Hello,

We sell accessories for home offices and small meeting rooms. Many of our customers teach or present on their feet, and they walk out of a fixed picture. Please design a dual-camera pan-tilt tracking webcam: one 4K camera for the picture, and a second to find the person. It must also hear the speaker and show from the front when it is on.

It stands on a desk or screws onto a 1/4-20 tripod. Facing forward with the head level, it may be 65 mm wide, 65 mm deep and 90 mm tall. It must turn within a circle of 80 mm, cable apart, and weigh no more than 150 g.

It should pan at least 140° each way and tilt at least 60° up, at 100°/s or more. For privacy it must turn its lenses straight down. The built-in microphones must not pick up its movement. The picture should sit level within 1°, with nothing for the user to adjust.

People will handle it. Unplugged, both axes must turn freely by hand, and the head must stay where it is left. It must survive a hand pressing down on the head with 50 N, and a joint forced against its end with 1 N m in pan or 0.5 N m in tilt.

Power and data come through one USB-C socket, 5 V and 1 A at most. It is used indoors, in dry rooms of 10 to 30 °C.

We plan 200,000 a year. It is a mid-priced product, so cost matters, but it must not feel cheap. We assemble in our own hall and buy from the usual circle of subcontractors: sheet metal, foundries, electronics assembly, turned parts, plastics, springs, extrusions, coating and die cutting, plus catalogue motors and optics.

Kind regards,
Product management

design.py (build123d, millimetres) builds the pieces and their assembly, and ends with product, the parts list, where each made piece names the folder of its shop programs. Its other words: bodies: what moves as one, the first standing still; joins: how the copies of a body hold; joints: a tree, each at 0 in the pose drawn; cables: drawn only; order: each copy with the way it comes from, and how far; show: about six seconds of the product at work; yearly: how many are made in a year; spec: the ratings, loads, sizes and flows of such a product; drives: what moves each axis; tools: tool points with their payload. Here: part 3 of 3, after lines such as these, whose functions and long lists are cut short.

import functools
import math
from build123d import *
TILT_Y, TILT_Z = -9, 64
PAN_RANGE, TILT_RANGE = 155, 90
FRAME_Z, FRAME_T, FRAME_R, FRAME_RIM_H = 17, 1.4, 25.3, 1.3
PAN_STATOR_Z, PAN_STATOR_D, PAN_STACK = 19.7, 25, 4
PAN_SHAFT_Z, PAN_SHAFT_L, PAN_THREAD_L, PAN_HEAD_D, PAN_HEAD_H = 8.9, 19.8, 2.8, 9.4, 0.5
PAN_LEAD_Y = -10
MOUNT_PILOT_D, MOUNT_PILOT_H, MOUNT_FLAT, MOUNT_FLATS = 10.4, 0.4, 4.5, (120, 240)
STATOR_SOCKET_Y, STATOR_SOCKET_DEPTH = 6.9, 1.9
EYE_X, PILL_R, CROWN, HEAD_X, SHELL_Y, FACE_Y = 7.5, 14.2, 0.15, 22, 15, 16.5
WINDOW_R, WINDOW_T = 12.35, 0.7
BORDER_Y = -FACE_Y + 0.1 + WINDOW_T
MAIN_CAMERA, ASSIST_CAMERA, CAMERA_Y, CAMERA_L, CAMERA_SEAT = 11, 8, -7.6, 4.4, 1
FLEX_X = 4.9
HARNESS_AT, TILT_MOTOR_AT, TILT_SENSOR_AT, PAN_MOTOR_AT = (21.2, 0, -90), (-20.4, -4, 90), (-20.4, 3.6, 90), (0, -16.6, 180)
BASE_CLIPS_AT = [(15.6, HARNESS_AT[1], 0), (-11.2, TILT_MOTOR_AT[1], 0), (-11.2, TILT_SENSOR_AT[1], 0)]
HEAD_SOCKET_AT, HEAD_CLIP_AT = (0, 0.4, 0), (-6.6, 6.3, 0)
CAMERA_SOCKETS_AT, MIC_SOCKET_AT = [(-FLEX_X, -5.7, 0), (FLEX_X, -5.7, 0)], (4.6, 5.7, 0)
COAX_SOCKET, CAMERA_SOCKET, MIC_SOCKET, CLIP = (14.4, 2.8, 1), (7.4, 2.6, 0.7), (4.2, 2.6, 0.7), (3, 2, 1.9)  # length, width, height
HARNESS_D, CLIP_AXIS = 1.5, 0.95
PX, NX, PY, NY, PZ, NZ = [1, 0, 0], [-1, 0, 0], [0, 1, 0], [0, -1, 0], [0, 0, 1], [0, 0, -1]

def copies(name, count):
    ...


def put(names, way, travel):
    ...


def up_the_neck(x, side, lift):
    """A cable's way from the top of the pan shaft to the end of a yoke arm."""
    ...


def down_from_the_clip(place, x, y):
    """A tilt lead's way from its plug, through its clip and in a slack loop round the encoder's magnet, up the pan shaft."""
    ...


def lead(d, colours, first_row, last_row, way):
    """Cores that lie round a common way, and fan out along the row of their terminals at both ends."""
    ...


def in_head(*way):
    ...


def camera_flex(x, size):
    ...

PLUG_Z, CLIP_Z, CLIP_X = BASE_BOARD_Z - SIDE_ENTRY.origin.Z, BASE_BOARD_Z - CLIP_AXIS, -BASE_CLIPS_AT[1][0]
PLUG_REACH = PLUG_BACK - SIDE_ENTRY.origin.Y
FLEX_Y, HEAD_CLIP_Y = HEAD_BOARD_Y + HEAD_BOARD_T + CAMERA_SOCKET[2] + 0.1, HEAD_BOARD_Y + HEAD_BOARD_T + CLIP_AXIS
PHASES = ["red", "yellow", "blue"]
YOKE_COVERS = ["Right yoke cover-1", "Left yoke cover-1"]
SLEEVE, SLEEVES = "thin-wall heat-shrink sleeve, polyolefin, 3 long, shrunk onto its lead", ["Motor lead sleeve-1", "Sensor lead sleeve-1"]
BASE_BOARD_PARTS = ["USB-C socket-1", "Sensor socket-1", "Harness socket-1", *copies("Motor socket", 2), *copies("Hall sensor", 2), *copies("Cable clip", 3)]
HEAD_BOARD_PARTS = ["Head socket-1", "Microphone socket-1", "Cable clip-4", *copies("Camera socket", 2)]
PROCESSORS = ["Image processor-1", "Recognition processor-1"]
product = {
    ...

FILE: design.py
    "joints": [
        {"name": "pan", "type": "hinge", "on": "base", "moves": "turntable", "at": [0, 0, PAN_STATOR_Z], "axis": PZ, "range": [-PAN_RANGE, PAN_RANGE]},
        {"name": "tilt", "type": "hinge", "on": "turntable", "moves": "head", "at": [0, TILT_Y, TILT_Z], "axis": PX, "range": [-TILT_RANGE, TILT_RANGE]},
    ],
    # Direct drives. Pan: 0.18 A lasting, 0.25 A peak. Tilt: 0.25 A and 0.35 A, which is what 4.5 V drives through winding, lead and driver (13 ohm).
    # The hard stops lie 2 degrees beyond the ranges.
    "drives": [
        {"joint": "pan", "by": ["Pan stator-1", "Pan rotor-1"], "rated": 0.008, "peak": 0.0112, "speed": 120, "brake": False},
        {"joint": "tilt", "by": ["Tilt stator-1", "Tilt rotor-1"], "rated": 0.004, "peak": 0.0056, "speed": 120, "brake": False},
    ],
    "tools": [{"on": "Window-1", "at": [-EYE_X, TILT_Y + BORDER_Y - WINDOW_T, TILT_Z], "payload_kg": 0}],
    # Rails: 5 V, 1 A from the USB-C socket through a 1.5 A fuse and a soft-start switch. The video rails take 0.45 A of it and the control rail 0.06 A. The drivers chop, so a motor takes
    #   I x I x 13 ohm / 5 V: pan 0.16 A and tilt 0.32 A at their peaks, 0.99 A in all. The controller reads CC1 and CC2: on a port that offers under 1.5 A it holds
    #   both motors together to what the host grants beyond video and control (tracking takes about 0.02 A), and the camera asks for a USB 3 or USB-C port.
    #   Control rail, 3.3 V, 60 mA from a regulator: motion controller, Hall sensors, angle sensor.
    #   Video rails from three converters on the base board, which start in turn: 0.9 V, 0.9 A and 1.8 V, 0.18 A for the processors, and 3.3 V, 0.26 A for their ports, the flash and,
    #   by five ways of the harness, the head (0.8 W), whose board makes 2.8, 1.8 and 1.2 V for the image sensors. The processors' 1.2 W go through pads into the motor frame.
    # Pan motor: driver U3 of the base board (1.3 A), by the pan motor lead. Pan encoder: Hall sensors U6 and U7 on that board, into the controller's ADC; they see about 35 mT
    #   of the ring and under 2 mT of the rotor, a ripple that is fixed to the shaft's angle and is taken out by a table written in each unit's final test.
    # Tilt motor: driver U4 (1.3 A), by the tilt motor lead. Tilt encoder: the controller's I2C port, by the tilt sensor lead.
    # Cameras, microphones and status light: the image processor, by the harness, the head board and their flexes.
    # There is no brake, fan or stop button: the controller's watchdog and the drivers' fault line switch both motors off.
    # The motor frame and the camera carrier are grounded by plated screw holes of their boards.
    # Each lead that twists is gripped on both sides of its joint: by clips on the base board, the pad in the neck, and a clip on the head board.
    "cables": [
        # harness: 30 micro-coaxial wires, AWG 44, loose in a fabric sleeve, their screens soldered to the plugs' ground bars; drawn as one
        {"d": HARNESS_D, "finish": "black rubber", "through": [
            ["base", [COAX_SOCKET[1] / 2 - HARNESS_AT[0], 0, CLIP_Z], PX], ["base", [1.5 - BASE_CLIPS_AT[0][0], 0, CLIP_Z], PX], ["base", [-9.6, 0, CLIP_Z - 4.5], NZ],
            ["base", [-5.1, -0.3, 4.5], [1, -0.1, 0]], ["base", [-0.6, -0.6, PAN_SHAFT_Z], PZ], ["turntable", [-0.9, -0.7, 26.3], PZ], *up_the_neck(-1.3, -1, -0.6),
            ["turntable", [-26, TILT_Y + 4.6, TILT_Z], NY], ["turntable", [-21.4, TILT_Y, TILT_Z], PX],
            *in_head(((-19.3, 0, 0), PX), ((-14.7, 4.1, 2), [0, 0.9, 0.43]), ((-14.7, 9.2, 4.3), [0, 0.9, 0.43]), ((-10.1, HEAD_CLIP_Y, HEAD_CLIP_AT[1]), PX),
                     ((-4.6, HEAD_CLIP_Y, HEAD_CLIP_AT[1]), PX), ((0, HEAD_CLIP_Y, HEAD_SOCKET_AT[1] + COAX_SOCKET[1] / 2), NZ))]},
        # tilt motor lead: three phases, AWG 30
        *lead(0.5, PHASES, PY, [0, 0, 1.2], [
            *down_from_the_clip(TILT_MOTOR_AT, 1.3, -1.1), *up_the_neck(1.7, 1, -1.7), ["turntable", [23.45, TILT_Y + 10.9, TILT_Z - 0.3], [-1, -0.2, 0.3]],
            ["turntable", [21.5, TILT_Y + STATOR_SOCKET_Y + 2.1, TILT_Z], NY]]),
        # tilt sensor lead: 3.3 V, clock, data and ground, AWG 30
        *lead(0.5, ["red", "yellow", "white", "black"], PY, [0, 0, 1.2], [
            *down_from_the_clip(TILT_SENSOR_AT, 0.8, 1.1), *up_the_neck(0.3, 1, -0.2), ["turntable", [25.8, TILT_Y + 7.5, TILT_Z], NY], ["turntable", [25.8, TILT_Y + 1.8, TILT_Z], NY]]),
        # pan motor lead: three phases, AWG 30
        *lead(0.5, PHASES, PX, None, [
            ["base", [0, PAN_MOTOR_AT[1] + PLUG_REACH, PLUG_Z], PY], ["base", [0, PAN_LEAD_Y, FRAME_Z - 1.4], PZ], ["base", [0, PAN_LEAD_Y, PAN_STATOR_Z - 1], PZ]]),
        # flexes of the cameras, 24 ways each, supply and ground among them, drawn as one
        {"d": 0.15, "finish": "orange plastic", "through": camera_flex(-FLEX_X, MAIN_CAMERA)},
        {"d": 0.15, "finish": "orange plastic", "through": camera_flex(FLEX_X, ASSIST_CAMERA)},
        # flex of the microphone board, 8 ways, drawn by its supply and its ground
        *[{"d": 0.15, "finish": "orange plastic", "through": in_head(
            ((x, 0.7, 10.65), PY), ((x, 4, 10.65), PY), ((x + MIC_SOCKET_AT[0], 11.6, 9.6), PY), ((x + MIC_SOCKET_AT[0], FLEX_Y, 8.2), NZ),
            ((x + MIC_SOCKET_AT[0], FLEX_Y, MIC_SOCKET_AT[1] + MIC_SOCKET[1] / 2), NZ))} for x in (-0.6, 0.6)],
    ],
    # All leads come finished and tested, with their plugs, sleeves and grommet on. The bowl is moulded round its socket
    "order": [
        {"group": "pan rotor", "steps": [{"put": ["Pan hub-1"]}, put("Pan shaft-1", PZ, 22), put("Pan cable bush-1", PZ, 24), put("Pan rotor-1", NZ, 20)]},
        {"group": "pan motor", "steps": [
            {"put": ["Motor frame-1"]}, put(["Pan bearing outer ring-1", "Pan bearing inner ring-1"], PZ, 8), put(["Pan bearing outer ring-2", "Pan bearing inner ring-2"], NZ, 8),
            put("Pan stator-1", PZ, 10), put("Grommet-1", NY, 3), put("@pan rotor", PZ, 22), put("Pan wave washer-1", NZ, 6), put("Pan nut-1", NZ, 6), put("Pan encoder magnet-1", NZ, 6)]},
        {"group": "base board", "steps": [{"put": ["Base board-1"]}, put(BASE_BOARD_PARTS, NZ, 6), put(PROCESSORS, PZ, 4), put(copies("Thermal pad", 2), PZ, 4)]},
        {"group": "bowl", "steps": [{"put": ["Tripod socket-1"]}, put("Bowl-1", PZ, 10)]},
        {"group": "tilt rotor", "steps": [{"put": ["Tilt hub-1"]}, put("Tilt rotor-1", PX, 6)]},
        {"group": "tilt motor", "steps": [
            {"put": ["Tilt motor base-1"]}, put(["Tilt bearing outer ring-1", "Tilt bearing inner ring-1"], PX, 8), put(["Tilt bearing outer ring-2", "Tilt bearing inner ring-2"], NX, 6),
            put("Tilt stator-1", NX, 8), put("Tilt shaft-1", PX, 14), put("Tilt wave washer-1", NX, 6), put("@tilt rotor", NX, 10), put("Tilt encoder magnet-1", PX, 4)]},
        {"group": "microphones", "steps": [
            {"put": ["Microphone board-1"]}, put(["Flex socket-1", *copies("Microphone", 3)], NZ, 4), put(copies("Microphone gasket", 3), PZ, 4), put("Microphone pad-1", NZ, 4)]},
        {"group": "head board", "steps": [{"put": ["Head board-1"]}, put(HEAD_BOARD_PARTS, PY, 4)]},
        # the cameras are plugged in and tested on the bench
        {"group": "cameras", "steps": [
            {"put": ["Camera carrier-1"]}, put(["Main camera-1", "Main lens-1"], NY, 6), put(["Assist camera-1", "Assist lens-1"], NY, 6), put("@head board", PY, 6),
            put(copies("Head board screw", 2), PY, 10), put(copies("Camera plug", 2), PY, 4)]},
        {"group": "bezel", "steps": [{"put": ["Bezel-1"]}, put(copies("Lens ring", 2), NY, 5), put("Light guide-1", PY, 6)]},
        {"group": "idle pivot", "steps": [{"put": ["Idle pivot-1"]}, put("Stop peg-1", NX, 10), put("Tilt cable bush-1", PX, 7)]},
        {"group": "head", "steps": [
            {"put": ["Head shell-1"]}, put("@tilt motor", PX, 14), put(copies("Rotor screw", 3), NX, 40), put(["Idle bearing outer ring-1", "Idle bearing inner ring-1"], NX, 8),
            {"put": ["@microphones"], "path": [[0, 0, -1], [0, 28, 0]]}, put("@cameras", PY, 32), put(copies("Carrier screw", 2), PY, 16), put("Microphone plug-1", PY, 6),
            put(copies("Lens gasket", 2), NY, 8), put("@bezel", NY, 30), put("Front rim-1", NY, 5), put("Window-1", NY, 5)]},
        {"group": "tilt sensor", "steps": [{"put": ["Tilt sensor board-1"]}, put("Angle sensor-1", NX, 4), put("Low socket-1", PX, 4)]},
        # The head goes into the fork with no lead on it, and its last move seats the motor's pilot. The harness's plugs dip end-on from the left trough into hub and ear
        # before the idle pivot is fitted; then one of them goes through the pivot.
        {"group": "yoke", "steps": [
            {"put": ["Yoke-1"]}, {"put": ["@head"], "path": [[-MOUNT_PILOT_H - 0.05, 0, 0], [0, -36, 0]]}, put("Stator plug-1", PX, 10), put("@tilt sensor", PX, 8),
            put(copies("Motor screw", 3), PX, 10), put("Low plug-1", PX, 6), put("@idle pivot", NX, 12), put(copies("Pivot screw", 3), NX, 10),
            {"put": ["Harness plug-2"], "path": [[0, 4, 0], [0, 0, 20]]}, {"put": ["Rear cover-1"], "path": [[0, 3.2, 0], [0, 0, 32]]}, put(YOKE_COVERS, PZ, 12),
            put("Cap tape-1", PX, 4), put("Ear cap-1", PX, 4), put("Cap tape-2", NX, 4), put("Ear cap-2", NX, 4)]},
        {"group": "neck cover", "steps": [{"put": ["Neck cover-1"]}, put("Cable pad-1", NY, 6)]},
        # The leads go down the neck while the turntable is open below, and their plugs drop one by one through the pan shaft before it is set on the hub.
        {"group": "turntable", "steps": [{"put": ["Turntable-1"]}, put("@yoke", NY, 55), put(copies("Yoke screw", 3), PY, 16), put("@neck cover", PY, 12)]},
        {"put": ["Drum-1"]}, put("@pan motor", NZ, 22), put(copies("Frame screw", 3), NZ, 16), put("@turntable", PZ, 8), put(copies("Turntable screw", 3), NZ, 24),
        put("@base board", NZ, 10), put(copies("Base board screw", 3), NZ, 12),
        {"put": ["Motor plug-1"], "path": [[0, 3.2, 0], [0, 0, -10]]}, {"put": ["Motor plug-2", "Sensor plug-1"], "path": [[-3.2, 0, 0], [0, 0, -10]]},
        put(SLEEVES, NZ, 4), put("Harness plug-1", NZ, 8), put("@bowl", NZ, 8), put(copies("Bowl screw", 4), NZ, 18), put("Foot-1", NZ, 4),
    ],
    "show": [
        {"light": True, "seconds": 0.3}, {"move": {"pan": -55, "tilt": -20}, "seconds": 1}, {"move": {"pan": 110, "tilt": 10}, "seconds": 1.8},
        {"move": {"pan": 0, "tilt": -30}, "seconds": 1.2}, {"move": {"tilt": TILT_RANGE}, "seconds": 1.3}, {"move": {"tilt": 0}, "seconds": 1},
    ],
    "spec": {"size": [56, 56, 79], "grams": 120, "volts": 5, "watts": 5, "mates": [["Tripod socket-1", "1/4-20"]],
             # a hand that presses on the head, or turns a joint against its stop
             "loads": [{"on": "Head shell-1", "newtons": 50, "way": NZ}, {"joint": "pan", "newton_metres": 1}, {"joint": "tilt", "newton_metres": 0.5}]},
}
